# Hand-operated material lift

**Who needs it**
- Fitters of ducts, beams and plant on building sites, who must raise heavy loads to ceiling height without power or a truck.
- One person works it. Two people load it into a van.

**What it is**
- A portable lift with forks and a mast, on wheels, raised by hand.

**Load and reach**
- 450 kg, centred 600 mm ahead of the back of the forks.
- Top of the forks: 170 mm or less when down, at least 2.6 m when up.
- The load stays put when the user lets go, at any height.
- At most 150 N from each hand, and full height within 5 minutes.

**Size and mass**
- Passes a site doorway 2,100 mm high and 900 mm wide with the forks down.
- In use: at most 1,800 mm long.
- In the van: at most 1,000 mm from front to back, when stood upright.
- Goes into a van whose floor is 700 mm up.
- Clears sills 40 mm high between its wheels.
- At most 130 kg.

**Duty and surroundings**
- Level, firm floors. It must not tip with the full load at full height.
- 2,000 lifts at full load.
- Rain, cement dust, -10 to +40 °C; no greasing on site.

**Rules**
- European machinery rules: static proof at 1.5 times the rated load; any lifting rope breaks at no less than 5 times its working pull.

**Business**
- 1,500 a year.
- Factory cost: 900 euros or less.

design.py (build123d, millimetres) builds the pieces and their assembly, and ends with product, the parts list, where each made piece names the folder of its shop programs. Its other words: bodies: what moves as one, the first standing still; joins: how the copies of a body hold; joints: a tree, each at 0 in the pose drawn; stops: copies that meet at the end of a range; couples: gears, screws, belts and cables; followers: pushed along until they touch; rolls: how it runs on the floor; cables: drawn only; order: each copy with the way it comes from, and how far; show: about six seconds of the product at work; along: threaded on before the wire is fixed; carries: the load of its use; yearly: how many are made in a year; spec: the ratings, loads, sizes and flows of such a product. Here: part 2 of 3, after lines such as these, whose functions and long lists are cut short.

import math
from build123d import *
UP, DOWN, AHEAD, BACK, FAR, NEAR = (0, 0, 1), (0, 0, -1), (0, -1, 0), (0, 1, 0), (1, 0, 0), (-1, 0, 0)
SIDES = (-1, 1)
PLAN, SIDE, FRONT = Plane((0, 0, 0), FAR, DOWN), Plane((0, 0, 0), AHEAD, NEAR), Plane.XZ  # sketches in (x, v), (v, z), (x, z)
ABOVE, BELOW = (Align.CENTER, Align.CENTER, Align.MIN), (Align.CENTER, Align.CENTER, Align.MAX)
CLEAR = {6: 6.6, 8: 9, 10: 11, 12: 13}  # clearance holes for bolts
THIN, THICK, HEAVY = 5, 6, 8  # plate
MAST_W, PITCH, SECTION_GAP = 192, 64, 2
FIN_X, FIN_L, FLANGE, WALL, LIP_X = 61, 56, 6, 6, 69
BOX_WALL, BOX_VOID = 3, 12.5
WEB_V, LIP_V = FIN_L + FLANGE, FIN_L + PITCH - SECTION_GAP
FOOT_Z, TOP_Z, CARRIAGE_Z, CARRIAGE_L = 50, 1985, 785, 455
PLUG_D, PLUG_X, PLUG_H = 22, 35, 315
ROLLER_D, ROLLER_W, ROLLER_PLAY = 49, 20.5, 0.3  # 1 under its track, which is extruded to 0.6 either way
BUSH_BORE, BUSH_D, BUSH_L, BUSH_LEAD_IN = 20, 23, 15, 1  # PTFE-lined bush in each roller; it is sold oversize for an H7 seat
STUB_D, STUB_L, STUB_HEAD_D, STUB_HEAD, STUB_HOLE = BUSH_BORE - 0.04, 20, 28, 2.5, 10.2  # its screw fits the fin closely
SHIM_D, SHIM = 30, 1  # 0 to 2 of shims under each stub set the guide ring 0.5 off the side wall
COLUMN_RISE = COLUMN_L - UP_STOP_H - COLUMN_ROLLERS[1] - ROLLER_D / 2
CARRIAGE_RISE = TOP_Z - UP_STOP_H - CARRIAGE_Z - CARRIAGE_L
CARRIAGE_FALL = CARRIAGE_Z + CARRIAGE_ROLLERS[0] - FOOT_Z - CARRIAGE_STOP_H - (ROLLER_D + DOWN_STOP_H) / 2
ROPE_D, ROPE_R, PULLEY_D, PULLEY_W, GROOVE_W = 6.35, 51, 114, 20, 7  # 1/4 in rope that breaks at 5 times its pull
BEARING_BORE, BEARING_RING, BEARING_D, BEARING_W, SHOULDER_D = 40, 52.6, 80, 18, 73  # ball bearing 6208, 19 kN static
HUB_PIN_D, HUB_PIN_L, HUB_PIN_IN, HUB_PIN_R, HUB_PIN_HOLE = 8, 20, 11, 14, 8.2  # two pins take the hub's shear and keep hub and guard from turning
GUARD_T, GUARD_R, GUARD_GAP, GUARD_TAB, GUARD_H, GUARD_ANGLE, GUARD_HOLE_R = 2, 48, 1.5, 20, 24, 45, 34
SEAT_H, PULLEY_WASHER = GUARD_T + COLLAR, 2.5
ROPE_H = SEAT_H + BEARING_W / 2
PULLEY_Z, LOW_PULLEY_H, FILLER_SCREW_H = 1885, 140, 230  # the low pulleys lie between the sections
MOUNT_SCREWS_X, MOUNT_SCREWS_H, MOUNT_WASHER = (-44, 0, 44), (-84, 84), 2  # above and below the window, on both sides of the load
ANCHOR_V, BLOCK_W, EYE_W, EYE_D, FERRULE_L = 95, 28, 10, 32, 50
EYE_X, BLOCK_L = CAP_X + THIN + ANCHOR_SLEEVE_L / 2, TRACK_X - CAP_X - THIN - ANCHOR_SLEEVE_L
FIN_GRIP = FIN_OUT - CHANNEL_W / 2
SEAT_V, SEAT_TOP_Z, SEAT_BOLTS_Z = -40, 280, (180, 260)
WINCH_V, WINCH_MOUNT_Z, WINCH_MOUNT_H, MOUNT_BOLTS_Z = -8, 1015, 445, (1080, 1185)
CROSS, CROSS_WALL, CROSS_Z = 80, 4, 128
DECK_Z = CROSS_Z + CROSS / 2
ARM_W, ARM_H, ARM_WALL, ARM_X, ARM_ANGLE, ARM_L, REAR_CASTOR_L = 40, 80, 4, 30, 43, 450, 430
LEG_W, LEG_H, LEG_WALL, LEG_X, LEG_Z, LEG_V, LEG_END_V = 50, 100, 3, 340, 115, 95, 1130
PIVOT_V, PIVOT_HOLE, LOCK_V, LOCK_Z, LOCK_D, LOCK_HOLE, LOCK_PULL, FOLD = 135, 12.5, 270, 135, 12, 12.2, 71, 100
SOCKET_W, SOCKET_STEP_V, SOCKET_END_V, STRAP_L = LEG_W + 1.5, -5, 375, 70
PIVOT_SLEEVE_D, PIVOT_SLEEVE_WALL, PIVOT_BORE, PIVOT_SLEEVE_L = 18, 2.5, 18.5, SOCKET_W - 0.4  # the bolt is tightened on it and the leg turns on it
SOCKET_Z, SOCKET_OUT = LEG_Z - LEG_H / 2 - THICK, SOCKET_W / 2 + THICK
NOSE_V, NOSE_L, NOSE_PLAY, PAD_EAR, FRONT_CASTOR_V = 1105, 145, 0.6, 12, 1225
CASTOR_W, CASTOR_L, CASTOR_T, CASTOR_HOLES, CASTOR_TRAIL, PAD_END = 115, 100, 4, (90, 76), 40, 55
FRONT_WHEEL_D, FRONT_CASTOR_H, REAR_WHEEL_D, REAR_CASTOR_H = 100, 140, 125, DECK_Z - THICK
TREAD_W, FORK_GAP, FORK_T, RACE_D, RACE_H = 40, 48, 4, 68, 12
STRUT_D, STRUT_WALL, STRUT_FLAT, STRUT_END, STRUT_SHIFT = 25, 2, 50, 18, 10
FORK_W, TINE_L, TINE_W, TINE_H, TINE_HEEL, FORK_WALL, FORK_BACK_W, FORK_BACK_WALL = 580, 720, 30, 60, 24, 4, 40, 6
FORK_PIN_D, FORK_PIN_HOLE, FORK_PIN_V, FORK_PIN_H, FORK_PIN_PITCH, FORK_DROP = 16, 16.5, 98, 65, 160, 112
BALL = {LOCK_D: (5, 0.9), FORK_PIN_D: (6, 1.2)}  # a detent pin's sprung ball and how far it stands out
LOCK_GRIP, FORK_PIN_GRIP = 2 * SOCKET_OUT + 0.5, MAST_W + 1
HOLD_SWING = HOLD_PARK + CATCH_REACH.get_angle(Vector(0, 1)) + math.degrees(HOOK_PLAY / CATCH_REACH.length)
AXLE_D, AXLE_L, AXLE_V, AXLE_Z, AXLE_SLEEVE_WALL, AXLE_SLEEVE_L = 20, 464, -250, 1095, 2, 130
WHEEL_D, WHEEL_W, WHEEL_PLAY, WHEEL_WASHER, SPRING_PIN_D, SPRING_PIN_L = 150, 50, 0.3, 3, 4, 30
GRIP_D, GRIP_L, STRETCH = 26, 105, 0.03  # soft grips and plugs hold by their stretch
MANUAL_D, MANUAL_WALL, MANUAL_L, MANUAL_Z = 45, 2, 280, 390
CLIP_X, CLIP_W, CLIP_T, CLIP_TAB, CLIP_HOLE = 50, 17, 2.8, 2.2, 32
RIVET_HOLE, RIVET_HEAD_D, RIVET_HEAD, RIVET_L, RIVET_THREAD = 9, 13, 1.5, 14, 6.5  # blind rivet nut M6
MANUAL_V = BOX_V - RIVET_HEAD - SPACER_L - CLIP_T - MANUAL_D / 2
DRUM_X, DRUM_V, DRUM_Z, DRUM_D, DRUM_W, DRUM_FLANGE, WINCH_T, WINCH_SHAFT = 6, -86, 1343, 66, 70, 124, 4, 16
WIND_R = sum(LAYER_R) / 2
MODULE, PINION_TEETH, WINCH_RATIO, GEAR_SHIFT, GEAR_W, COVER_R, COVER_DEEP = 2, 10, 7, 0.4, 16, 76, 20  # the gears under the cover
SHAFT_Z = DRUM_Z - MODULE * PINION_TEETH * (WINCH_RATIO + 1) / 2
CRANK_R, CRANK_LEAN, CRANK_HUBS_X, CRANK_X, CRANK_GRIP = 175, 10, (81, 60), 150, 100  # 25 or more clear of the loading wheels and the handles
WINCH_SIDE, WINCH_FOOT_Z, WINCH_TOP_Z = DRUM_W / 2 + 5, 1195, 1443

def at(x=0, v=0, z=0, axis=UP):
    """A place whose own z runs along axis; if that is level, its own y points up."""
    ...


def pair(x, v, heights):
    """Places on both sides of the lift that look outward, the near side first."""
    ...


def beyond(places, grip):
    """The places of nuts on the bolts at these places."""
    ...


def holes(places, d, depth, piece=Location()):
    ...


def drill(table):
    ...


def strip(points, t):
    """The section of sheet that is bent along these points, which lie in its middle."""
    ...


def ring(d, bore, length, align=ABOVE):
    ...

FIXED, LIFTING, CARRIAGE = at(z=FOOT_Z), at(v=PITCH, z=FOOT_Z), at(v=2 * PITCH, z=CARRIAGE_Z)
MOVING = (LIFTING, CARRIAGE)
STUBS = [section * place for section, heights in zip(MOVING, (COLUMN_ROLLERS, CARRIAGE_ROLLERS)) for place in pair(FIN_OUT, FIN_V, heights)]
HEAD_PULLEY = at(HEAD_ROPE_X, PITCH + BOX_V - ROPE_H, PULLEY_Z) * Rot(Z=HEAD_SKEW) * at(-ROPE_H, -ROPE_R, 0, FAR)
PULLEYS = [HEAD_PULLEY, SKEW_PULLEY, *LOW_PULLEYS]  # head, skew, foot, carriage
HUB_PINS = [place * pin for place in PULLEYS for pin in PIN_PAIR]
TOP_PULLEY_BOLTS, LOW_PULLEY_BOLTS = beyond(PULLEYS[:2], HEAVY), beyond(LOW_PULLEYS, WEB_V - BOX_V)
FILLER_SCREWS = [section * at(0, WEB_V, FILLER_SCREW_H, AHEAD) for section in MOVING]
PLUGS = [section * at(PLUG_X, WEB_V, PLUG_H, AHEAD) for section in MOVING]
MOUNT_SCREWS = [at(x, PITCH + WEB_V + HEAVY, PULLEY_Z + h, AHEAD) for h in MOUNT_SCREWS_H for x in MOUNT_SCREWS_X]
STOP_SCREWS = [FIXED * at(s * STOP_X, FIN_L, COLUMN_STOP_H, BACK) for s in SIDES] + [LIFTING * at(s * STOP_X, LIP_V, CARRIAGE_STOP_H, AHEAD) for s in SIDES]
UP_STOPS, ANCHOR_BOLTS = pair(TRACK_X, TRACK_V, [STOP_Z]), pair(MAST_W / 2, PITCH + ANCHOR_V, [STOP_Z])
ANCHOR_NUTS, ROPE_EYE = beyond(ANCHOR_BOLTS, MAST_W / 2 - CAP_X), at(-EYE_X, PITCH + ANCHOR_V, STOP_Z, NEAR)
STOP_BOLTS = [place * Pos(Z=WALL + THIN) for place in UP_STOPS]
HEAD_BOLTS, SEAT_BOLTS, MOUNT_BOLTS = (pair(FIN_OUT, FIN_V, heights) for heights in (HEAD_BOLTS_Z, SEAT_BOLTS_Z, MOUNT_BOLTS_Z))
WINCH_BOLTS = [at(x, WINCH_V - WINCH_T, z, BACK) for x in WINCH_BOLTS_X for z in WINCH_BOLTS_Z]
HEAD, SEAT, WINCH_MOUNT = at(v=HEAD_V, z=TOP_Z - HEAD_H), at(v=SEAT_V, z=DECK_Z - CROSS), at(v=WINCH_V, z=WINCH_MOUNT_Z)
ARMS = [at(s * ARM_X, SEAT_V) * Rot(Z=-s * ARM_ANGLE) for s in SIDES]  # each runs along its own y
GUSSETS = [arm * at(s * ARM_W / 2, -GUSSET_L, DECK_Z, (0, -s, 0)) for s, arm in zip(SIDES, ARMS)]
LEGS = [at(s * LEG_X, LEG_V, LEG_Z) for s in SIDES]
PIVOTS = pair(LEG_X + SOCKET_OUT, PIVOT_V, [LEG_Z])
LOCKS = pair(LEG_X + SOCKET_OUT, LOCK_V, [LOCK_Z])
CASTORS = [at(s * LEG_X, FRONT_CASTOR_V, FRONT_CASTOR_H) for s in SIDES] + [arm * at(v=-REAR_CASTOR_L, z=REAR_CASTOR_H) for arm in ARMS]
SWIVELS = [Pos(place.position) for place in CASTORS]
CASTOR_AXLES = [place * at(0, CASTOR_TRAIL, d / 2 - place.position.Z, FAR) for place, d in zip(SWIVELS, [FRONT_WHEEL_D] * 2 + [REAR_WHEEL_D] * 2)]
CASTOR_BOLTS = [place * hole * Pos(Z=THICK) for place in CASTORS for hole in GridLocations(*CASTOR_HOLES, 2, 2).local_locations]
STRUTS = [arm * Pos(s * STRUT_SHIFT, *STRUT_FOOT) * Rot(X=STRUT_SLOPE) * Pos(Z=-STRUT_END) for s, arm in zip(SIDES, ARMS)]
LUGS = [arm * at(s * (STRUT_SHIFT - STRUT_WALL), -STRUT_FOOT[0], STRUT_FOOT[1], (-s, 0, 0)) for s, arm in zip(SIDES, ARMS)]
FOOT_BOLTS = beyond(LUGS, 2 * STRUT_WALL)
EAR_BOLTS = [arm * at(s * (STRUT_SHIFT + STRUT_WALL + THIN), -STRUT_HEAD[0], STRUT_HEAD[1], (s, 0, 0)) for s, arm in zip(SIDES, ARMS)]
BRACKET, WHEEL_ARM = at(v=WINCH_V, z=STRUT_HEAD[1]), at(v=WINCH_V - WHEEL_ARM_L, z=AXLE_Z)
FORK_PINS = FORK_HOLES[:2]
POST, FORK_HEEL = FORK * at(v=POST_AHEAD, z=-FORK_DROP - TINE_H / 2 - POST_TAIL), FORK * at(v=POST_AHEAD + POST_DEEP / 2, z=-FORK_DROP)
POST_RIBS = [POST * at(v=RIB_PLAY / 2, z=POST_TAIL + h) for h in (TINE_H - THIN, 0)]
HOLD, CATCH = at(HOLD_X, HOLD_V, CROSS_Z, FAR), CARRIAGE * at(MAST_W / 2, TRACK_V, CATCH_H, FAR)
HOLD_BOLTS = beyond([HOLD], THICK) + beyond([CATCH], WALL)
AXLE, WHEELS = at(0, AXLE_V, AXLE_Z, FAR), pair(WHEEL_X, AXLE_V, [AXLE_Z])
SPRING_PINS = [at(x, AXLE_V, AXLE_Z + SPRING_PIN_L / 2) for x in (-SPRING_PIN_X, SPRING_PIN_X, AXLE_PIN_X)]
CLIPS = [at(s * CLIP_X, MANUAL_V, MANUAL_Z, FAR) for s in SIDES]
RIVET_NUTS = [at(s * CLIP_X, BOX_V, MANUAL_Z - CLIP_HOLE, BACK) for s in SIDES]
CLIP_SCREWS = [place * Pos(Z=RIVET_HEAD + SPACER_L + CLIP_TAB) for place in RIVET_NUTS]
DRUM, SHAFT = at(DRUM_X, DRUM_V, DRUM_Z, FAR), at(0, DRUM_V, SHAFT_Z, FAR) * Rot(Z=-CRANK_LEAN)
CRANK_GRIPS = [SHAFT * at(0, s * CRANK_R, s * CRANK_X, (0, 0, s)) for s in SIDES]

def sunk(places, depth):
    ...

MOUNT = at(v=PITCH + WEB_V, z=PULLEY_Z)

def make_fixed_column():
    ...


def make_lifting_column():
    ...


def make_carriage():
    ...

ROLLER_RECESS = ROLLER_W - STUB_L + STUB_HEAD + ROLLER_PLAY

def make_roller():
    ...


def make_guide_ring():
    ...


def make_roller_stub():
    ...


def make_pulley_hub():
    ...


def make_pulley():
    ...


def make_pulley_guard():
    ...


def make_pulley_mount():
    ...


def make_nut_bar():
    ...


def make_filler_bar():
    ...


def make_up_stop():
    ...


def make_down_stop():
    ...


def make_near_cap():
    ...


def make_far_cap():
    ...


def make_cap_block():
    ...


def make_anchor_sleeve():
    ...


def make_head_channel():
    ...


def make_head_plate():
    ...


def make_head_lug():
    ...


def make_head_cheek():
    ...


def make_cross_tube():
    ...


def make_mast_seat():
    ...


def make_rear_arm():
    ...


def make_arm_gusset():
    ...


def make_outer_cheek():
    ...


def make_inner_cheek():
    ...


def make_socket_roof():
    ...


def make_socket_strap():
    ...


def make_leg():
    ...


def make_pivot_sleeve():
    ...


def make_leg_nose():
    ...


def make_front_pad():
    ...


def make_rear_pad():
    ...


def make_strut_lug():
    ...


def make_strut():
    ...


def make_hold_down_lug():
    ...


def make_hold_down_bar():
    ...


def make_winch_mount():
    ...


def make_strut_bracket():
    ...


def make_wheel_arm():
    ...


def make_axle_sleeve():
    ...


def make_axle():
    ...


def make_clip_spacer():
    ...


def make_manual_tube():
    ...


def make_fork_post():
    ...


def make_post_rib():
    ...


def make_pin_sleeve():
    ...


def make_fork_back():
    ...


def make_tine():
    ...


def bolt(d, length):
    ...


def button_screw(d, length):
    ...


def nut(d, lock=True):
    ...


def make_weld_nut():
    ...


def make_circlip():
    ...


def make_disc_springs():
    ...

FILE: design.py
def make_rivet_nut():
    with BuildPart() as part:  # drawn without the collar that setting folds out behind the wall
        Cylinder(RIVET_HEAD_D / 2, RIVET_HEAD, align=ABOVE)
        Cylinder(RIVET_HOLE / 2, RIVET_L, align=BELOW)
        with Locations((0, 0, RIVET_HEAD)):
            CounterBoreHole(3, 3.6, RIVET_HEAD + RIVET_L - RIVET_THREAD)
    return part.part


def ball_seat(d, grip):
    ball, out = BALL[d]
    return at((d - ball) / 2 + out, 0, -grip - ball / 2, FAR)

LEG_BALLS, FORK_BALLS = [p * ball_seat(LOCK_D, LOCK_GRIP) for p in LOCKS], [p * ball_seat(FORK_PIN_D, FORK_PIN_GRIP) for p in FORK_PINS]


def ring_pin(d, grip):
    ball, out = BALL[d]
    with BuildPart() as pin:
        Cylinder(d / 2, grip + 2.5 * ball, align=BELOW)
        chamfer(pin.edges().sort_by(Axis.Z)[0], 1.8)
        Cylinder((d + ball) / 2, d / 4, align=ABOVE)
        Cylinder(d / 2, d / 4 + 8, align=ABOVE)
        with Locations((0, -d - 3, d / 4 + 4)):
            Torus(d + 3, 1.2)
        with Locations(ball_seat(d, grip)):
            Cylinder(ball / 2 + 0.05, ball + 2 * out, mode=Mode.SUBTRACT)
    return pin.part


def make_rope_eye():
    with BuildPart() as eye:
        Cylinder(EYE_D / 2, EYE_W)
        with Locations(at(axis=AHEAD)):
            Cylinder(0.9 * ROPE_D, FERRULE_L, align=ABOVE)
        Hole(PIVOT_BORE / 2)
    return eye.part

def make_hole_plug():
    with BuildPart() as plug:
        Cylinder(PLUG_D / 2 + 2.25, 1.5, align=ABOVE)
        Cylinder(PLUG_D / 2 - 0.05, BOX_WALL + 0.1, align=BELOW)
        with Locations((0, 0, -BOX_WALL - 0.1)):
            Cone(PLUG_D / 2 - 0.5, PLUG_D / 2 + 0.4, 5.9, align=BELOW)
        Cylinder(PLUG_D / 2 - 1.25, 9, align=BELOW, mode=Mode.SUBTRACT)
        with PolarLocations(PLUG_D / 2, 6):
            Box(6, 2, 9, align=BELOW, mode=Mode.SUBTRACT)
    return plug.part


def make_castor_plate():
    with BuildPart() as plate:
        with BuildSketch():
            RectangleRounded(CASTOR_W, CASTOR_L, 8)
            with GridLocations(*CASTOR_HOLES, 2, 2):
                Circle(CLEAR[8] / 2, mode=Mode.SUBTRACT)
        extrude(amount=-CASTOR_T)
        Cylinder(RACE_D / 2 - 2, CASTOR_T + RACE_H / 2, align=BELOW)
        Cylinder(6, CASTOR_T + RACE_H + FORK_T + 3, align=BELOW)  # king pin, riveted under the fork
        with Locations((0, 0, -CASTOR_T - RACE_H - FORK_T - 0.2)):
            Cylinder(9, 3, align=BELOW)
    return plate.part

def castor_fork(d, height, brake=False):
    crown, axle = -CASTOR_T - RACE_H, d / 2 - height
    with BuildPart() as fork:
        with BuildSketch(SIDE):
            with Locations((CASTOR_TRAIL, axle)):
                Circle(17)
            with Locations((0, crown - 10)):
                Rectangle(RACE_D, 20)
            make_hull()
        extrude(amount=FORK_GAP / 2 + FORK_T, both=True)
        with Locations((0, 0, crown - FORK_T)):
            Box(FORK_GAP, 2 * d, height, align=BELOW, mode=Mode.SUBTRACT)
        with Locations((0, 0, crown)):
            Cylinder(RACE_D / 2, RACE_H / 2, align=ABOVE)
        Cylinder(6.1, height / 2, align=BELOW, mode=Mode.SUBTRACT)
        with Locations(at(0, CASTOR_TRAIL, axle, FAR)):
            Cylinder(6, FORK_GAP + 2 * FORK_T)
        with Locations(*pair(FORK_GAP / 2 + FORK_T, CASTOR_TRAIL, [axle])):
            add(bolt(12, FORK_T))
        if brake:
            with Locations(at(FORK_GAP / 2 + FORK_T, CASTOR_TRAIL - 10, axle + 22, FAR)):
                Box(70, 4, 16, align=ABOVE)
    return fork.part


def wheel(d, w, hub, bore):
    with BuildPart() as part:
        Cylinder(d / 2, w)
        fillet(part.edges().filter_by(GeomType.CIRCLE), w / 5)
        with Locations(at(z=w / 2), at(z=-w / 2, axis=DOWN)):
            Cone(0.3 * d, 0.35 * d, w / 6, align=BELOW, mode=Mode.SUBTRACT)
        Cylinder(bore / 2 + 8, hub)
        Hole(bore / 2)
    return part.part


def make_handle_grip():
    with BuildPart() as grip:
        with Locations((0, 0, 3)):
            Cylinder(GRIP_D / 2, GRIP_L, align=BELOW)
            Cylinder(GRIP_D / 2 + 2, 10, align=BELOW)
        fillet(grip.edges().sort_by(Axis.Z)[-1], 3)
        Cylinder(AXLE_D / 2 * (1 - STRETCH), GRIP_L, align=BELOW, mode=Mode.SUBTRACT)
    return grip.part


def make_tube_plug():
    with BuildPart() as plug:
        Cylinder(MANUAL_D / 2, 4, align=ABOVE)
        Cylinder((MANUAL_D / 2 - MANUAL_WALL) * (1 + STRETCH), 14, align=BELOW)
        with Locations((0, 0, 4)):
            Cylinder(MANUAL_D / 2 - 2 * MANUAL_WALL, 16, align=BELOW, mode=Mode.SUBTRACT)
    return plug.part


def make_p_clip():
    out = MANUAL_D / 2 + CLIP_T
    with BuildPart() as clip:
        with BuildSketch():
            Circle(out)
            with Locations((-out, 0)):
                Rectangle(CLIP_TAB, CLIP_HOLE + 7.5, align=(Align.MIN, Align.MAX))
            Circle(MANUAL_D / 2, mode=Mode.SUBTRACT)
        extrude(amount=CLIP_W / 2, both=True)
        drill(holes([at(CLIP_TAB - out, CLIP_HOLE, 0, FAR)], CLEAR[6], CLIP_TAB))
    return clip.part


def make_winch_frame():
    with BuildPart() as frame:
        with Locations(at(DRUM_X, WINCH_V, (WINCH_FOOT_Z + WINCH_TOP_Z) / 2, BACK)):
            Box(2 * (WINCH_SIDE + WINCH_T), WINCH_TOP_Z - WINCH_FOOT_Z, WINCH_T, align=ABOVE)
        for x in (DRUM_X - WINCH_SIDE, DRUM_X + WINCH_SIDE + WINCH_T):
            with BuildSketch(SIDE.offset(-x)) as side:
                Polygon((WINCH_V, WINCH_FOOT_Z), (WINCH_V, WINCH_TOP_Z), (DRUM_V - 30, DRUM_Z + 30), (DRUM_V - 45, SHAFT_Z), (DRUM_V - 45, WINCH_FOOT_Z), align=None)
                fillet(side.vertices().sort_by(Axis.X)[:3], 14)
                with Locations((DRUM_V, DRUM_Z), (DRUM_V, SHAFT_Z)):
                    Circle(WINCH_SHAFT / 2 + 0.1, mode=Mode.SUBTRACT)
            extrude(amount=WINCH_T)
        drill(holes(WINCH_BOLTS, CLEAR[10], WINCH_T))
    return frame.part


GEAR_X = DRUM_X - WINCH_SIDE - WINCH_T - 1


def gear(teeth, shift, turn):
    """Involute teeth at 20 degrees, with the middle of one tooth at this angle."""
    pitch, pressure = MODULE * teeth / 2, math.radians(20)
    base, root, tip = pitch * math.cos(pressure), pitch + MODULE * (shift - 1.25), pitch + MODULE * (shift + 0.9)
    flank = []
    for r in (root, pitch, (pitch + tip) / 2, tip):
        roll = math.acos(min(1, base / r))
        half = (math.pi / 2 + 2 * shift * math.tan(pressure) - 0.1) / teeth + math.tan(pressure) - pressure - math.tan(roll) + roll
        flank.append((r, math.degrees(half)))
    tooth = [(r, -half) for r, half in flank] + flank[::-1]
    with BuildSketch() as outline:
        Polygon(*[Vector(r, 0).rotate(Axis.Z, turn + 360 * k / teeth + half) for k in range(teeth) for r, half in tooth], align=None)
    return outline.sketch


def make_winch_drum():
    with BuildPart() as drum:
        Cylinder(WINCH_SHAFT / 2, 2 * (DRUM_X - GEAR_X))
        Cylinder(WIND_R - ROPE_D / 2, DRUM_W)  # core with its rope
        with Locations(at(z=DRUM_W / 2), at(z=-DRUM_W / 2, axis=DOWN)):
            Cylinder(DRUM_FLANGE / 2, WINCH_T, align=ABOVE)
        with BuildSketch(Plane.XY.offset(GEAR_X - DRUM_X)):
            add(gear(PINION_TEETH * WINCH_RATIO, -GEAR_SHIFT, -90))
        extrude(amount=-GEAR_W)
    return drum.part


def make_winch_cranks():
    with BuildPart() as cranks:
        with Locations((0, 0, (CRANK_HUBS_X[1] - CRANK_HUBS_X[0]) / 2)):
            Cylinder(WINCH_SHAFT / 2, sum(CRANK_HUBS_X) + 32)
        with BuildSketch(Plane.XY.offset(GEAR_X)):
            add(gear(PINION_TEETH, GEAR_SHIFT, 90 + CRANK_LEAN + 180 / PINION_TEETH))
        extrude(amount=-GEAR_W)
        for s, hub in zip(SIDES, CRANK_HUBS_X):  # two opposed arms, set out to pass the loading wheels
            with BuildSketch(Plane.YZ):
                add(strip([(s * 18, s * hub), (-s * 18, s * hub), (-s * 105, s * (CRANK_X - THICK / 2)), (-s * (CRANK_R + 13), s * (CRANK_X - THICK / 2))], THICK))
            extrude(amount=13, both=True)
            with Locations(at(z=s * (hub + THICK / 2), axis=(0, 0, s))):
                add(nut(12, lock=False))
        with Locations(*[SHAFT.inverse() * place for place in CRANK_GRIPS]):
            Cylinder(5, CRANK_GRIP + 1, align=ABOVE)
    return cranks.part


def make_winch_grip():
    with BuildPart() as grip:
        Cylinder(GRIP_D / 2 + 1, CRANK_GRIP, align=ABOVE)
        fillet(grip.edges().filter_by(GeomType.CIRCLE), 5)
        Hole(5)
    return grip.part


def make_winch_brake():
    with BuildPart() as brake:  # ratchet wheel between two friction discs
        Cylinder(21, 18, align=BELOW)
        with BuildSketch(Plane.XY.offset(-6)):
            Circle(25)
            with PolarLocations(25, 12):
                RegularPolygon(4, 3)
        extrude(amount=-6)
        Hole(WINCH_SHAFT / 2)
    return brake.part


def make_winch_cover():
    with BuildPart() as cover:
        for inset, mode in ((0, Mode.ADD), (1.5, Mode.SUBTRACT)):
            with BuildSketch(SIDE.offset(-GEAR_X - 1)):
                with Locations((DRUM_V, DRUM_Z)):
                    Circle(COVER_R - inset)
                with Locations((DRUM_V, SHAFT_Z)):
                    Circle(34 - inset)
                make_hull()
            extrude(amount=COVER_DEEP - inset, mode=mode)
        drill(holes([SHAFT * Pos(Z=GEAR_X)], WINCH_SHAFT + 1, COVER_DEEP))
        with Locations(at(GEAR_X + 1 - COVER_DEEP, DRUM_V, DRUM_Z, NEAR)):
            add(bolt(10, 1))
    return cover.part


if __name__ == "__main__":
    m8x25, m10x25, m12x30, m12x40, m12x80 = bolt(8, 25), bolt(10, 25), bolt(12, 30), bolt(12, 40), bolt(12, 80)
    m8_nut, m10_nut, m12_nut, weld_nut, m10x20 = nut(8), nut(10), nut(12), make_weld_nut(), button_screw(10, 20)
    roller, stub, pulley, hub, guard = make_roller(), make_roller_stub(), make_pulley(), make_pulley_hub(), make_pulley_guard()
    assembly = Compound(children=[
        FIXED * make_fixed_column(),  # Fixed column-1
        LIFTING * make_lifting_column(),  # Lifting column-1
        CARRIAGE * make_carriage(),  # Carriage-1
        *[p * ring(SHIM_D, 10.5, SHIM) for p in STUBS],  # Roller shim
        *[p * Pos(Z=SHIM) * stub for p in STUBS],  # Roller stub
        *[p * Pos(Z=SHIM + ROLLER_PLAY / 2) * roller for p in STUBS],  # Roller
        *[p * Pos(Z=SHIM + (STUB_L - STUB_HEAD - BUSH_L) / 2) * ring(BUSH_D, BUSH_BORE, BUSH_L) for p in STUBS],  # Roller bush
        *[p * Pos(Z=SHIM + ROLLER_PLAY / 2 + ROLLER_W - ROLLER_RECESS) * make_guide_ring() for p in STUBS],  # Guide ring
        *[p * m10x20 for p in beyond(STUBS, FLANGE)],  # Roller screw
        *[p * make_up_stop() for p in UP_STOPS],  # Up stop
        *[p * bolt(10, 30) for p in STOP_BOLTS],  # Stop bolt
        *[p * make_down_stop() for p in sunk(STOP_SCREWS, FLANGE)],  # Down stop
        *[p * button_screw(8, 30) for p in STOP_SCREWS],  # Stop screw
        *[p * guard for p in PULLEYS],  # Pulley guard
        *[p * at(z=SEAT_H + BEARING_W, axis=DOWN) * pulley for p in PULLEYS],  # Pulley
        *[p * Pos(Z=SEAT_H) * ring(BEARING_D, BEARING_RING + 0.2, BEARING_W) for p in PULLEYS],  # Bearing outer ring
        *[p * Pos(Z=SEAT_H) * ring(BEARING_RING, BEARING_BORE, BEARING_W) for p in PULLEYS],  # Bearing inner ring
        *[p * Pos(Z=GUARD_T) * hub for p in PULLEYS],  # Pulley hub
        *[p * Pos(Z=SEAT_H + BEARING_W) * make_circlip() for p in PULLEYS],  # Circlip
        *[p * Pos(Z=GUARD_T + HUB_PIN_IN) * ring(HUB_PIN_D, 5, HUB_PIN_L, BELOW) for p in HUB_PINS],  # Hub pin
        *[p * ring(24, CLEAR[12], PULLEY_WASHER) for p in TOP_PULLEY_BOLTS + LOW_PULLEY_BOLTS],  # Pulley washer
        *[p * Pos(Z=PULLEY_WASHER) * m12x30 for p in TOP_PULLEY_BOLTS],  # Top pulley bolt
        *[p * Pos(Z=PULLEY_WASHER) * m12x40 for p in LOW_PULLEY_BOLTS],  # Low pulley bolt
        *[p * at(v=WEB_V - BOX_WALL, z=LOW_PULLEY_H) * make_filler_bar() for p in MOVING],  # Filler bar
        *[p * button_screw(8, 12) for p in FILLER_SCREWS],  # Filler screw
        *[p * make_hole_plug() for p in PLUGS],  # Hole plug
        MOUNT * make_pulley_mount(),  # Pulley mount-1
        *[MOUNT * at(0, -BOX_WALL, h) * make_nut_bar() for h in MOUNT_SCREWS_H],  # Nut bar
        *[p * ring(20, 10.5, MOUNT_WASHER) for p in MOUNT_SCREWS],  # Mount washer
        *[p * Pos(Z=MOUNT_WASHER) * button_screw(10, 25) for p in MOUNT_SCREWS],  # Mount screw
        at(v=PITCH, z=TOP_Z) * make_near_cap(),  # Near cap-1
        at(v=PITCH, z=TOP_Z) * make_far_cap(),  # Far cap-1
        *[p * make_cap_block() for p in sunk(ANCHOR_BOLTS, WALL)],  # Cap block
        ROPE_EYE * make_rope_eye(),  # Rope eye-1
        *[p * make_anchor_sleeve() for p in sunk(ANCHOR_BOLTS, MAST_W / 2 - EYE_X)],  # Anchor sleeve
        *[p * m12x80 for p in ANCHOR_BOLTS],  # Cap bolt
        *[p * m12_nut for p in ANCHOR_NUTS],  # Cap nut
        HEAD * make_head_channel(),  # Head channel-1
        at(z=TOP_Z) * make_head_plate(),  # Head plate-1
        HEAD_PULLEY * make_head_cheek(),  # Head cheek-1
        *[p * make_head_lug() for p in STOP_BOLTS],  # Head lug
        *[p * m10x25 for p in HEAD_BOLTS],  # Head bolt
        *[p * weld_nut for p in beyond(HEAD_BOLTS, FIN_GRIP + THIN)],  # Head nut
        at(v=SEAT_V - CROSS / 2, z=CROSS_Z) * make_cross_tube(),  # Cross tube-1
        SEAT * make_mast_seat(),  # Mast seat-1
        *[p * m10x25 for p in SEAT_BOLTS],  # Seat bolt
        *[p * weld_nut for p in beyond(SEAT_BOLTS, FIN_GRIP + THICK)],  # Seat nut
        *[p * Pos(Z=DECK_Z + ARM_H / 2) * Rot(Y=turn) * make_rear_arm() for p, turn in zip(ARMS, (0, 180))],  # Rear arm
        *[p * make_arm_gusset() for p in GUSSETS],  # Arm gusset
        *[p * make_rear_pad() for p in CASTORS[2:]],  # Rear pad
        *[p * make_strut_lug() for p in LUGS],  # Strut lug
        *[at(s * (LEG_X + (SOCKET_W + THICK) / 2)) * make_outer_cheek() for s in SIDES],  # Outer cheek
        *[at(s * (LEG_X - (SOCKET_W + THICK) / 2)) * make_inner_cheek() for s in SIDES],  # Inner cheek
        *[at(s * LEG_X, SEAT_V, DECK_Z) * make_socket_roof() for s in SIDES],  # Socket roof
        *[at(s * LEG_X, SOCKET_END_V, SOCKET_Z) * make_socket_strap() for s in SIDES],  # Socket strap
        *[p * make_leg() for p in LEGS],  # Leg
        *[at(s * LEG_X, NOSE_V, LEG_Z + LEG_H / 2 + THIN) * make_leg_nose() for s in SIDES],  # Leg nose
        *[p * make_front_pad() for p in CASTORS[:2]],  # Front pad
        *[p * make_pivot_sleeve() for p in sunk(PIVOTS, SOCKET_OUT)],  # Pivot sleeve
        *[p * m12x80 for p in PIVOTS],  # Pivot bolt
        *[p * m12_nut for p in beyond(PIVOTS, 2 * SOCKET_OUT)],  # Pivot nut
        *[p * ring_pin(LOCK_D, LOCK_GRIP) for p in LOCKS],  # Leg pin
        *[p * Sphere(BALL[LOCK_D][0] / 2) for p in LEG_BALLS],  # Leg pin ball
        *[p * make_castor_plate() for p in CASTORS[:2]],  # Front castor plate
        *[p * castor_fork(FRONT_WHEEL_D, FRONT_CASTOR_H) for p in SWIVELS[:2]],  # Front castor fork
        *[p * wheel(FRONT_WHEEL_D, TREAD_W, FORK_GAP - 0.4, 12.2) for p in CASTOR_AXLES[:2]],  # Front castor wheel
        *[p * make_castor_plate() for p in CASTORS[2:]],  # Rear castor plate
        *[p * castor_fork(REAR_WHEEL_D, REAR_CASTOR_H, brake=True) for p in SWIVELS[2:]],  # Rear castor fork
        *[p * wheel(REAR_WHEEL_D, TREAD_W, FORK_GAP - 0.4, 12.2) for p in CASTOR_AXLES[2:]],  # Rear castor wheel
        *[p * m8x25 for p in CASTOR_BOLTS],  # Castor bolt

        *[p * m8_nut for p in beyond(CASTOR_BOLTS, THICK + CASTOR_T)],  # Castor nut
        *[p * make_strut() for p in STRUTS],  # Strut
        *[p * m10x25 for p in FOOT_BOLTS + EAR_BOLTS],  # Strut bolt
        *[p * m10_nut for p in beyond(FOOT_BOLTS, 2 * STRUT_WALL + THICK) + beyond(EAR_BOLTS, 2 * STRUT_WALL + THIN)],  # Strut nut

        HOLD * make_hold_down_lug(),  # Hold-down lug-1
        HOLD * make_hold_down_bar(),  # Hold-down bar-1
        HOLD * Pos(Z=THICK) * make_disc_springs(),  # Hold-down spring-1
        *[p * stub for p in (HOLD, CATCH)],  # Hold-down stub
        *[p * bolt(10, 20) for p in HOLD_BOLTS],  # Hold-down bolt
        WINCH_MOUNT * make_winch_mount(),  # Winch mount-1
        BRACKET * make_strut_bracket(),  # Strut bracket-1
        WHEEL_ARM * make_wheel_arm(),  # Wheel arm-1
        AXLE * make_axle_sleeve(),  # Axle sleeve-1
        *[p * m10x25 for p in MOUNT_BOLTS],  # Mount bolt
        *[p * m10x25 for p in WINCH_BOLTS],  # Winch bolt
        *[p * weld_nut for p in beyond(MOUNT_BOLTS, FIN_GRIP + THIN) + beyond(WINCH_BOLTS, WINCH_T + THIN)],  # Mount nut
        make_winch_frame(),  # Winch frame-1
        make_winch_cover(),  # Winch cover-1
        DRUM * make_winch_drum(),  # Winch drum-1
        SHAFT * make_winch_cranks(),  # Winch cranks-1
        SHAFT * Pos(Z=GEAR_X - COVER_DEEP) * make_winch_brake(),  # Winch brake-1
        *[p * make_winch_grip() for p in CRANK_GRIPS],  # Winch grip
        AXLE * make_axle(),  # Axle-1
        *[p * wheel(WHEEL_D, WHEEL_W, WHEEL_W, AXLE_D + 0.3) for p in WHEELS],  # Loading wheel
        *[p * at(z=s * (WHEEL_W / 2 + WHEEL_PLAY), axis=(0, 0, s)) * ring(37, 21, WHEEL_WASHER) for s in SIDES for p in WHEELS],  # Wheel washer
        *[p * ring(SPRING_PIN_D, 2.4, SPRING_PIN_L, BELOW) for p in SPRING_PINS],  # Spring pin
        *[p * make_handle_grip() for p in pair(AXLE_L / 2, AXLE_V, [AXLE_Z])],  # Handle grip
        at(0, MANUAL_V, MANUAL_Z, FAR) * make_manual_tube(),  # Manual tube-1
        *[p * make_tube_plug() for p in pair(MANUAL_L / 2, MANUAL_V, [MANUAL_Z])],  # Tube plug
        *[p * make_p_clip() for p in CLIPS],  # Tube clip
        *[p * make_rivet_nut() for p in RIVET_NUTS],  # Rivet nut
        *[p * Pos(Z=RIVET_HEAD) * make_clip_spacer() for p in RIVET_NUTS],  # Clip spacer
        *[p * button_screw(6, 60) for p in CLIP_SCREWS],  # Clip screw
        POST * make_fork_post(),  # Fork post-1
        *[p * make_post_rib() for p in POST_RIBS],  # Post rib
        *[p * make_pin_sleeve() for p in sunk(FORK_PINS, MAST_W / 2)],  # Pin sleeve
        FORK_HEEL * at(v=FORK_BACK_W / 2) * make_fork_back(),  # Fork back-1
        *[FORK_HEEL * at(s * (FORK_W - TINE_W) / 2, -TINE_HEEL) * make_tine() for s in SIDES],  # Tine
        *[p * ring_pin(FORK_PIN_D, FORK_PIN_GRIP) for p in FORK_PINS],  # Fork pin
        *[p * Sphere(BALL[FORK_PIN_D][0] / 2) for p in FORK_BALLS],  # Fork pin ball
    ])


def named(name, *numbers):
    return [f"{name}-{k}" for k in numbers or [1]]


def first(name, count):
    return named(name, *range(1, count + 1))


def own_z(place):
    return list(Plane(place).z_dir)


def put(copies, way, travel=60):
    return {"put": copies, "from": list(way), "travel": travel}


def fit(name, places, travel=60, start=1):
    """Steps that bring copies in along their own axes, those that come the same way together."""
    ways = {}
    for k, place in enumerate(places, start):
        ways.setdefault(tuple(round(c, 5) for c in own_z(place)), []).append(f"{name}-{k}")
    return [put(copies, way, travel) for way, copies in ways.items()]


def group(name, start, *steps):
    return {"group": name, "steps": [{"put": start}, *steps]}


def hinge(name, on, place, **more):
    return {"name": name, "type": "hinge", "on": on, "moves": name, "at": list(place.position), "axis": own_z(place), **more}


def made(names, material, finish):
    return {name: {"folder": name.lower().replace(" ", "_").replace("-", "_"), "material": material, "finish": finish} for name in names.split(", ")}


def bought(names, what, **more):
    return {name: {"bought": what, **more} for name in names.split(", ")}


def thread(d, pitch, start, end):
    return [{"male": False, "d": d, "pitch": pitch, "from": [0, 0, start], "to": [0, 0, end]}]


def sheave(k):
    """The step that builds pulley k on its bearing, hub and guard."""
    way = Vector(own_z(PULLEYS[k - 1]))
    return group(f"pulley {k}", named("Pulley", k), put(named("Bearing outer ring", k) + named("Bearing inner ring", k), way, 30), put(named("Pulley hub", k), -way, 40),
                 put(named("Circlip", k), way, 20), put(named("Hub pin", 2 * k - 1, 2 * k), -way, 20), put(named("Pulley guard", k), -way, 30))


def bolted(k, name, number):
    """Steps that bolt pulley k to what carries it."""
    way = -Vector(own_z(PULLEYS[k - 1]))
    return [put(named("Pulley washer", k), way, 20), put(named(name, number), way, 45)]


def roller_steps(k):
    way = own_z(STUBS[k - 1])
    return [group(f"roller {k}", named("Roller", k), put(named("Roller bush", k), way, 30), put(named("Guide ring", k), way, 20), put(named("Roller stub", k), way, 30)),
            put(named("Roller shim", k), way, 40), put([f"@roller {k}"], way, 40), put(named("Roller screw", k), -Vector(way), 30)]


def section(k):
    """Steps that fit the rollers, the filler bar and the low pulley to the lifting column (0) or the carriage (1)."""
    return [*[step for j in range(1, 5) for step in roller_steps(4 * k + j)],
            put(named("Filler bar", k + 1), DOWN, 260), put(named("Filler screw", k + 1), AHEAD), put(named("Hole plug", k + 1), AHEAD),
            sheave(k + 3), put([f"@pulley {k + 3}"], BACK), *bolted(k + 3, "Low pulley bolt", k + 1)]


def castor(end, k, number):
    """Steps that bolt on castor k of the front or rear pair."""
    bolts = range(4 * number - 3, 4 * number + 1)
    return [put([f"{end} castor {part}-{k}" for part in ("plate", "fork", "wheel")], DOWN), put(named("Castor bolt", *bolts), UP, 30), put(named("Castor nut", *bolts), DOWN, 20)]


def push_in(copy, place, pull):
    """The step that pushes a detent pin home, its ball giving way."""
    return put([copy.format(""), copy.format(" ball")], own_z(place), pull + 20)


def capped(k, name):
    """Steps that weld a cap to its block and set it on the lifting column."""
    return [group(f"cap {k}", named(name), put(named("Cap block", k), DOWN)), put([f"@cap {k}"], UP)]


def wrap(body, place, sense):
    """The rope's way over the crown of a pulley."""
    points = [place * Rot(Z=sense * turn) * Pos(0, ROPE_R, ROPE_H) for turn in range(-90, 91, 45)]
    return [[body, list(point.position), list(Plane(point).x_dir * -sense)] for point in points]


BLUE, ZINC, S235, S355, ALU = "#1b72c8 paint", "zinc steel", "mild steel S235", "structural steel S355", "aluminium 6061-T6"
WINCH = "hand winch 1000 kg, load brake, 7 to 1, two cranks, drum 66 x 70 for 1/4 in rope"
FRONT_CASTOR = "heavy swivel castor 100 x 40 PU, plate 115 x 100, 300 kg"
REAR_CASTOR = "heavy swivel castor with side brake 125 x 40 PU, plate 115 x 100, 300 kg"
BRAKE = ["Winch frame-1", "Winch cranks-1"]
HANDS = ((1, "near"), (2, "far"))
CASTOR_NAMES = [(end, k, f"{hand} {end.lower()}") for end in ("Front", "Rear") for k, hand in HANDS]
ROLLER_AXLE, PULLEY_AXLE = ("Roller shim", "Roller stub", "Roller screw"), ("Pulley guard", "Pulley washer", "Pulley hub", "Bearing inner ring", "Circlip")
PULLEY_BODIES = ("frame", "column", "column", "carriage")
PINS = [(f"{hand} leg", f"Leg pin{{}}-{k}", "frame", LOCKS[k - 1], LEG_BALLS[k - 1], BALL[LOCK_D][1], LOCK_PULL) for k, hand in HANDS] + [
    (f"{level} fork", f"Fork pin{{}}-{k}", "carriage", FORK_PINS[k - 1], FORK_BALLS[k - 1], BALL[FORK_PIN_D][1], MAST_W + 20) for k, level in ((1, "lower"), (2, "upper"))]
TRAVEL = CARRIAGE_FALL + CARRIAGE_RISE + COLUMN_RISE
LIFT_PER_DEGREE = math.radians(WIND_R) * TRAVEL / (2 * TRAVEL - COLUMN_RISE)  # of the drum: the mean of the 2:1 and the 1:1 stage
CRANK_PER_MM = -WINCH_RATIO / LIFT_PER_DEGREE
LOWERED = -CARRIAGE_FALL * CRANK_PER_MM

product = {
    "name": "Manual material lift",
    "yearly": 1500,
    "pieces": {
        **made("Fixed column, Lifting column, Carriage, Pulley, Up stop, Down stop, Filler bar, Clip spacer", ALU, "aluminium"),
        **made("Roller", "aluminium 7075-T6", "aluminium"),
        **made("Manual tube", "PVC", "white plastic"),
        **{name: {"folder": "roller_stub", "material": "stainless steel 303", "finish": "stainless steel"} for name in ("Roller stub", "Hold-down stub")},
        **made("Pulley hub", "steel C45", ZINC),
        **made("Pulley guard, Nut bar, Pivot sleeve, Anchor sleeve, Strut, Axle", S235, ZINC),
        **made("Pulley mount, Hold-down bar", S355, ZINC),
        **made("Near cap, Far cap, Cap block, Head channel, Head lug, Mast seat, Rear pad, Front pad, Strut lug, Socket roof, "
               "Socket strap, Leg nose, Arm gusset, Hold-down lug, Winch mount, Strut bracket, Wheel arm, Axle sleeve", S235, BLUE),
        **made("Head plate, Head cheek, Cross tube, Rear arm, Outer cheek, Inner cheek, Leg, Fork post, Post rib, Pin sleeve, Fork back, Tine", S355, BLUE),
        **made("Guide ring", "acetal (POM)", "white plastic"),
        # Bolts are class 8.8; every one that has no lock nut goes in with thread-locker
        **bought("Head bolt, Seat bolt, Strut bolt, Mount bolt, Winch bolt", "ISO4017 M10x25"), **bought("Stop bolt", "ISO4017 M10x30"),
        **bought("Roller screw", "ISO7380 M10x20"), **bought("Mount screw", "ISO7380 M10x25"),
        **bought("Stop screw", "ISO7380 M8x30"), **bought("Filler screw", "ISO7380 M8x12"), **bought("Clip screw", "ISO7380 M6x60"),
        **bought("Top pulley bolt", "ISO4017 M12x30"), **bought("Low pulley bolt", "ISO4017 M12x40"),
        **bought("Cap bolt, Pivot bolt", "ISO4017 M12x80"), **bought("Hold-down bolt", "ISO4017 M10x20"), **bought("Castor bolt", "ISO4017 M8x25"),
        **bought("Pivot nut, Cap nut", "ISO7040 M12"), **bought("Strut nut", "ISO7040 M10"), **bought("Castor nut", "ISO7040 M8"),
        **bought("Head nut, Seat nut, Mount nut", "hexagon weld nut DIN 929 M10", material=S235, finish=BLUE, grams=10, threads=thread(10, 1.5, 0, 8)),
        **bought("Rivet nut", "blind rivet nut M6, flat head, sheet 0.5-3, steel", material=S235, finish=ZINC, grams=4, threads=thread(6, 1, RIVET_THREAD - RIVET_L, -RIVET_L)),
        **bought("Mount washer", "ISO7089 M10"), **bought("Pulley washer", "ISO7089 M12"), **bought("Wheel washer", "ISO7089 M20"),
        **bought("Roller shim", "shim washer 10.5 x 30 x 1, stainless, from a set in steps of 0.25", material="stainless steel 304", finish="stainless steel", grams=5),
        **bought("Roller bush", "wrapped composite bush 20 x 23 x 15", material="mild steel strip with sintered bronze and PTFE lining", finish="tin-plated steel", grams=11.4),
        **bought("Bearing outer ring, Bearing inner ring", "ball bearing 6208-2RS C3, 40 x 80 x 18", material="bearing steel 100Cr6", finish="steel", grams=185),
        **bought("Circlip", "shaft circlip DIN 471 40 x 1.75, groove 37.5 x 1.85", material="spring steel", finish="blackened steel", grams=6, flexible=True),
        **bought("Hub pin", "slotted spring pin ISO 8752 8 x 20, heavy duty, 42.76 kN", material="spring steel", finish="blackened steel", grams=5),
        **bought("Hold-down spring", "stack of 7 disc springs DIN 2093 C, 40 x 20.4 x 1, 1020 N, in series, free 16.1", material="spring steel", finish="blackened steel", grams=51),
        **bought("Spring pin", "slotted spring pin ISO 8752 4 x 30, heavy duty, 11.24 kN", material="spring steel", finish="blackened steel", grams=2),
        **bought("Leg pin, Leg pin ball", "detent pin 12 x 64 with ring, 68 kN double shear", material="stainless steel 304", finish="stainless steel"),
        **bought("Fork pin, Fork pin ball", "detent pin 16 x 193 with ring, 121 kN double shear", material="stainless steel 304", finish="stainless steel"),
        **bought("Rope eye", "galvanised wire rope 1/4 in 7 x 19, 31 kN, 8.7 m, with full-strength swaged eye", material=S235, finish=ZINC, grams=70),  # the rope's own 1.4 kg isn't counted
        **bought("Hole plug", "hole plug 22 mm, flat head 26.5, panel 0.8 to 3.2", material="pa66", finish="black plastic", grams=2),
        **bought("Front castor plate, Front castor fork", FRONT_CASTOR, material=S235, finish=ZINC, grams=550),
        **bought("Front castor wheel", FRONT_CASTOR, material="TPU", finish="black rubber", grams=400),
        **bought("Rear castor plate, Rear castor fork", REAR_CASTOR, material=S235, finish=ZINC, grams=650),
        **bought("Rear castor wheel", REAR_CASTOR, material="TPU", finish="black rubber", grams=600),
        **bought("Loading wheel", "solid wheel 150 x 50, bore 20, plain bearing, 200 kg", material="PP", finish="black plastic", grams=600),
        **bought("Handle grip", "push-on handle grip 20 x 105", material="rubber", finish="black rubber", grams=35),
        **bought("Tube plug", "soft push-in plug for tube 45 x 2", material="TPE", finish="white plastic", grams=6),
        **bought("Tube clip", "P-clip 45 mm, rubber-lined steel, M6", material=S235, finish="black rubber", grams=28),
        **bought("Winch frame, Winch drum, Winch cranks, Winch cover", WINCH, material=S235, finish=ZINC),
        **bought("Winch brake", WINCH, material=S235, finish="blackened steel", grams=200),
        **bought("Winch grip", WINCH, material="PP", finish="black plastic", grams=55),
    },
    "bodies": {
        "frame": ["Fixed column-1"],
        "column": ["Lifting column-1", "Pulley mount-1", "Near cap-1", "Far cap-1", "Filler bar-1", "Filler screw-1", "Hole plug-1", "Top pulley bolt-2", "Low pulley bolt-1",
                   *first("Mount screw", 6), *first("Mount washer", 6), *named("Down stop", 3, 4), *named("Stop screw", 3, 4), *named("Hub pin", 3, 4, 5, 6),
                   *[c for name in ("Nut bar", "Cap block", "Cap bolt", "Cap nut", "Anchor sleeve") for c in first(name, 2)],
                   *[c for name in ROLLER_AXLE for c in first(name, 4)], *[c for name in PULLEY_AXLE for c in named(name, 2, 3)]],
        "carriage": ["Carriage-1", "Filler bar-2", "Filler screw-2", "Hole plug-2", "Low pulley bolt-2", "Fork post-1", "Fork back-1", "Hold-down stub-2", "Hold-down bolt-2",
                     *first("Post rib", 2), *first("Pin sleeve", 2), *first("Tine", 2), *named("Hub pin", 7, 8),
                     *[c for name in ROLLER_AXLE for c in named(name, 5, 6, 7, 8)], *[f"{name}-4" for name in PULLEY_AXLE]],
        "hold-down": ["Hold-down bar-1"],
        "crank": ["Winch cranks-1", "Winch brake-1", *first("Winch grip", 2)],
        "drum": ["Winch drum-1"],
        "rope eye": ["Rope eye-1"],
        **{f"pulley {k}": [f"Pulley-{k}", f"Bearing outer ring-{k}"] for k in range(1, 5)},
        **{f"roller {k}": [f"Roller-{k}", f"Roller bush-{k}", f"Guide ring-{k}"] for k in range(1, 9)},
        **{f"{hand} leg": [f"Leg-{k}", f"Leg nose-{k}", f"Front pad-{k}", f"Front castor plate-{k}",
                           *[f"Castor {part}-{4 * k - j}" for part in ("bolt", "nut") for j in range(4)]] for k, hand in HANDS},
        **{f"{name} {part}": [copy.format(tail)] for name, copy, *_ in PINS for part, tail in (("pin", ""), ("ball", " ball"))},
        **{f"{hand} loading wheel": [f"Loading wheel-{k}"] for k, hand in HANDS},
        **{f"{name} {part}": [f"{end} castor {part}-{k}"] for end, k, name in CASTOR_NAMES for part in ("fork", "wheel")},
    },
    "joins": [  # MIG fillet welds, but those between fork back and tines fill the grooves there; the nuts are projection welded
        *[[a, b, "weld"] for a, b in (("Mast seat-1", "Cross tube-1"), ("Head plate-1", "Head channel-1"), ("Head cheek-1", "Head channel-1"), ("Head cheek-1", "Head plate-1"),
                                      ("Cap block-1", "Near cap-1"), ("Cap block-2", "Far cap-1"), ("Strut bracket-1", "Winch mount-1"), ("Wheel arm-1", "Winch mount-1"),
                                      ("Axle sleeve-1", "Wheel arm-1"), ("Fork back-1", "Fork post-1"), ("Hold-down lug-1", "Cross tube-1"))],
        *[[f"{a}-{k}", f"{b}-1", "weld"] for k in (1, 2) for a, b in (("Rear arm", "Mast seat"), ("Rear arm", "Cross tube"), ("Outer cheek", "Cross tube"), ("Inner cheek", "Cross tube"),
                                                                     ("Arm gusset", "Cross tube"), ("Head lug", "Head plate"), ("Post rib", "Fork post"), ("Pin sleeve", "Fork post"), ("Tine", "Fork back"))],
        *[[f"{a}-{k}", f"{b}-{k}", "weld"] for k in (1, 2) for a, b in (("Rear pad", "Rear arm"), ("Arm gusset", "Rear arm"), ("Strut lug", "Rear arm"), ("Socket roof", "Outer cheek"), ("Socket roof", "Inner cheek"),
                                                                       ("Socket strap", "Outer cheek"), ("Socket strap", "Inner cheek"), ("Leg nose", "Leg"), ("Front pad", "Leg"), ("Front pad", "Leg nose"))],
        *[[c, on, "weld"] for name, count, on in (("Head nut", 6, "Head channel-1"), ("Seat nut", 4, "Mast seat-1"), ("Mount nut", 8, "Winch mount-1")) for c in first(name, count)],
        *[[f"Bearing outer ring-{k}", f"Pulley-{k}", "press"] for k in range(1, 5)],
        *[[f"{a}-{k}", b, "press"] for k in range(1, 9) for a, b in (("Roller bush", f"Roller-{k}"), ("Guide ring", f"Roller-{k}"), ("Hub pin", f"Pulley hub-{(k + 1) // 2}"))],
        ["Spring pin-3", "Axle-1", "press"],
        *[[f"{a}-{k}", b, how] for k in (1, 2) for a, b, how in (("Spring pin", "Axle-1", "press"), ("Handle grip", "Axle-1", "press"), ("Tube plug", "Manual tube-1", "press"),
                                                                 ("Tube clip", "Manual tube-1", "clamp"), ("Rivet nut", "Fixed column-1", "crimp"))],
        ["Hole plug-1", "Lifting column-1", "snap"], ["Hole plug-2", "Carriage-1", "snap"],
    ],

    "joints": [
        hinge("crank", "frame", SHAFT, holds_by=BRAKE),  # 118 turns from the lowest stop to the highest
        hinge("drum", "frame", DRUM),
        {"name": "column", "type": "slide", "on": "frame", "moves": "column", "at": list(LIFTING.position), "axis": UP, "range": [0, COLUMN_RISE]},
        # The carriage runs in the lifting column, as far as the cap blocks; its whole rise is counted from the frame
        {"name": "carriage", "type": "slide", "on": "frame", "moves": "carriage", "at": list(CARRIAGE.position), "axis": UP, "range": [-CARRIAGE_FALL, CARRIAGE_RISE + COLUMN_RISE]},
        hinge("hold-down", "frame", HOLD, range=[0, HOLD_SWING], after={"crank": LOWERED}, holds_by=["Hold-down spring-1", "Hold-down bar-1"]),
        hinge("rope eye", "column", ROPE_EYE, slack=True),
        *[hinge(f"pulley {k}", on, place) for k, (on, place) in enumerate(zip(PULLEY_BODIES, PULLEYS), 1)],
        *[hinge(f"roller {k}", "column" if k <= 4 else "carriage", place) for k, place in enumerate(STUBS, 1)],
        *[hinge(f"{hand} loading wheel", "frame", WHEELS[k - 1]) for k, hand in HANDS],
        *[hinge(f"{name} pin", on, place, type="slide", range=[0, pull], comes_out=True, after={f"{name} ball": -out}) for name, _, on, place, _, out, pull in PINS],
        *[hinge(f"{name} ball", f"{name} pin", ball, type="slide", range=[-out, 0]) for name, _, _, _, ball, out, _ in PINS],  # sprung outward inside the bought pin
        *[hinge(f"{hand} leg", "frame", at(LEGS[k - 1].position.X, PIVOT_V, LEG_Z, NEAR), range=[0, FOLD],
                after={f"{hand} leg ball": -BALL[LOCK_D][1], f"{hand} leg pin": LOCK_PULL, "crank": LOWERED, "hold-down": HOLD_SWING}, holds_by=[f"Leg pin-{k}", f"Leg-{k}"]) for k, hand in HANDS],
        *[hinge(f"{name} fork", f"{HANDS[k - 1][1]} leg" if end == "Front" else "frame", place) for (end, k, name), place in zip(CASTOR_NAMES, SWIVELS)],
        *[hinge(f"{name} wheel", f"{name} fork", place) for (end, k, name), place in zip(CASTOR_NAMES, CASTOR_AXLES)],
    ],
    "stops": [
        {"joint": "column", "at": 0, "between": ["Roller-1", "Down stop-1"]}, {"joint": "column", "at": COLUMN_RISE, "between": ["Roller-2", "Up stop-1"]},
        {"joint": "carriage", "at": -CARRIAGE_FALL, "between": ["Roller-5", "Down stop-3"]},
        {"joint": "hold-down", "at": 0, "between": ["Hold-down bar-1", "Cross tube-1"]}, {"joint": "hold-down", "at": HOLD_SWING, "between": ["Hold-down bar-1", "Hold-down stub-2"]},
        *[{"joint": f"{hand} leg", "at": angle, "between": [f"Leg-{k}", f"{stop}-{k}"]} for k, hand in HANDS for angle, stop in ((0, "Socket strap"), (FOLD, "Socket roof"))],
    ],

    "couples": [
        {"follows": "drum", "drive": "crank", "ratio": -1 / WINCH_RATIO, "between": ["Winch drum-1", "Winch cranks-1"]},
        {"follows": "carriage", "drive": "drum", "ratio": LIFT_PER_DEGREE, "cable": True},
    ],
    "followers": [{"joint": "column", "between": ["Cap block-1", "Carriage-1"], "toward": -1}],
    "cables": [{"d": ROPE_D, "finish": ZINC, "through": [
        ["drum", list(DRUM.position), AHEAD], ["frame", list(at(DRUM_X, DRUM_V + WIND_R, DRUM_Z).position), UP],
        *wrap("frame", PULLEYS[0], 1), *wrap("column", PULLEYS[2], 1), *wrap("column", PULLEYS[1], 1), *wrap("carriage", PULLEYS[3], 1),
        ["rope eye", list((Pos(Z=-FERRULE_L) * ROPE_EYE).position), UP]]}],
    "rolls": {"along": AHEAD, "wheels": [[f"{name} wheel", f"{end} castor wheel-{k}"] for end, k, name in CASTOR_NAMES]},
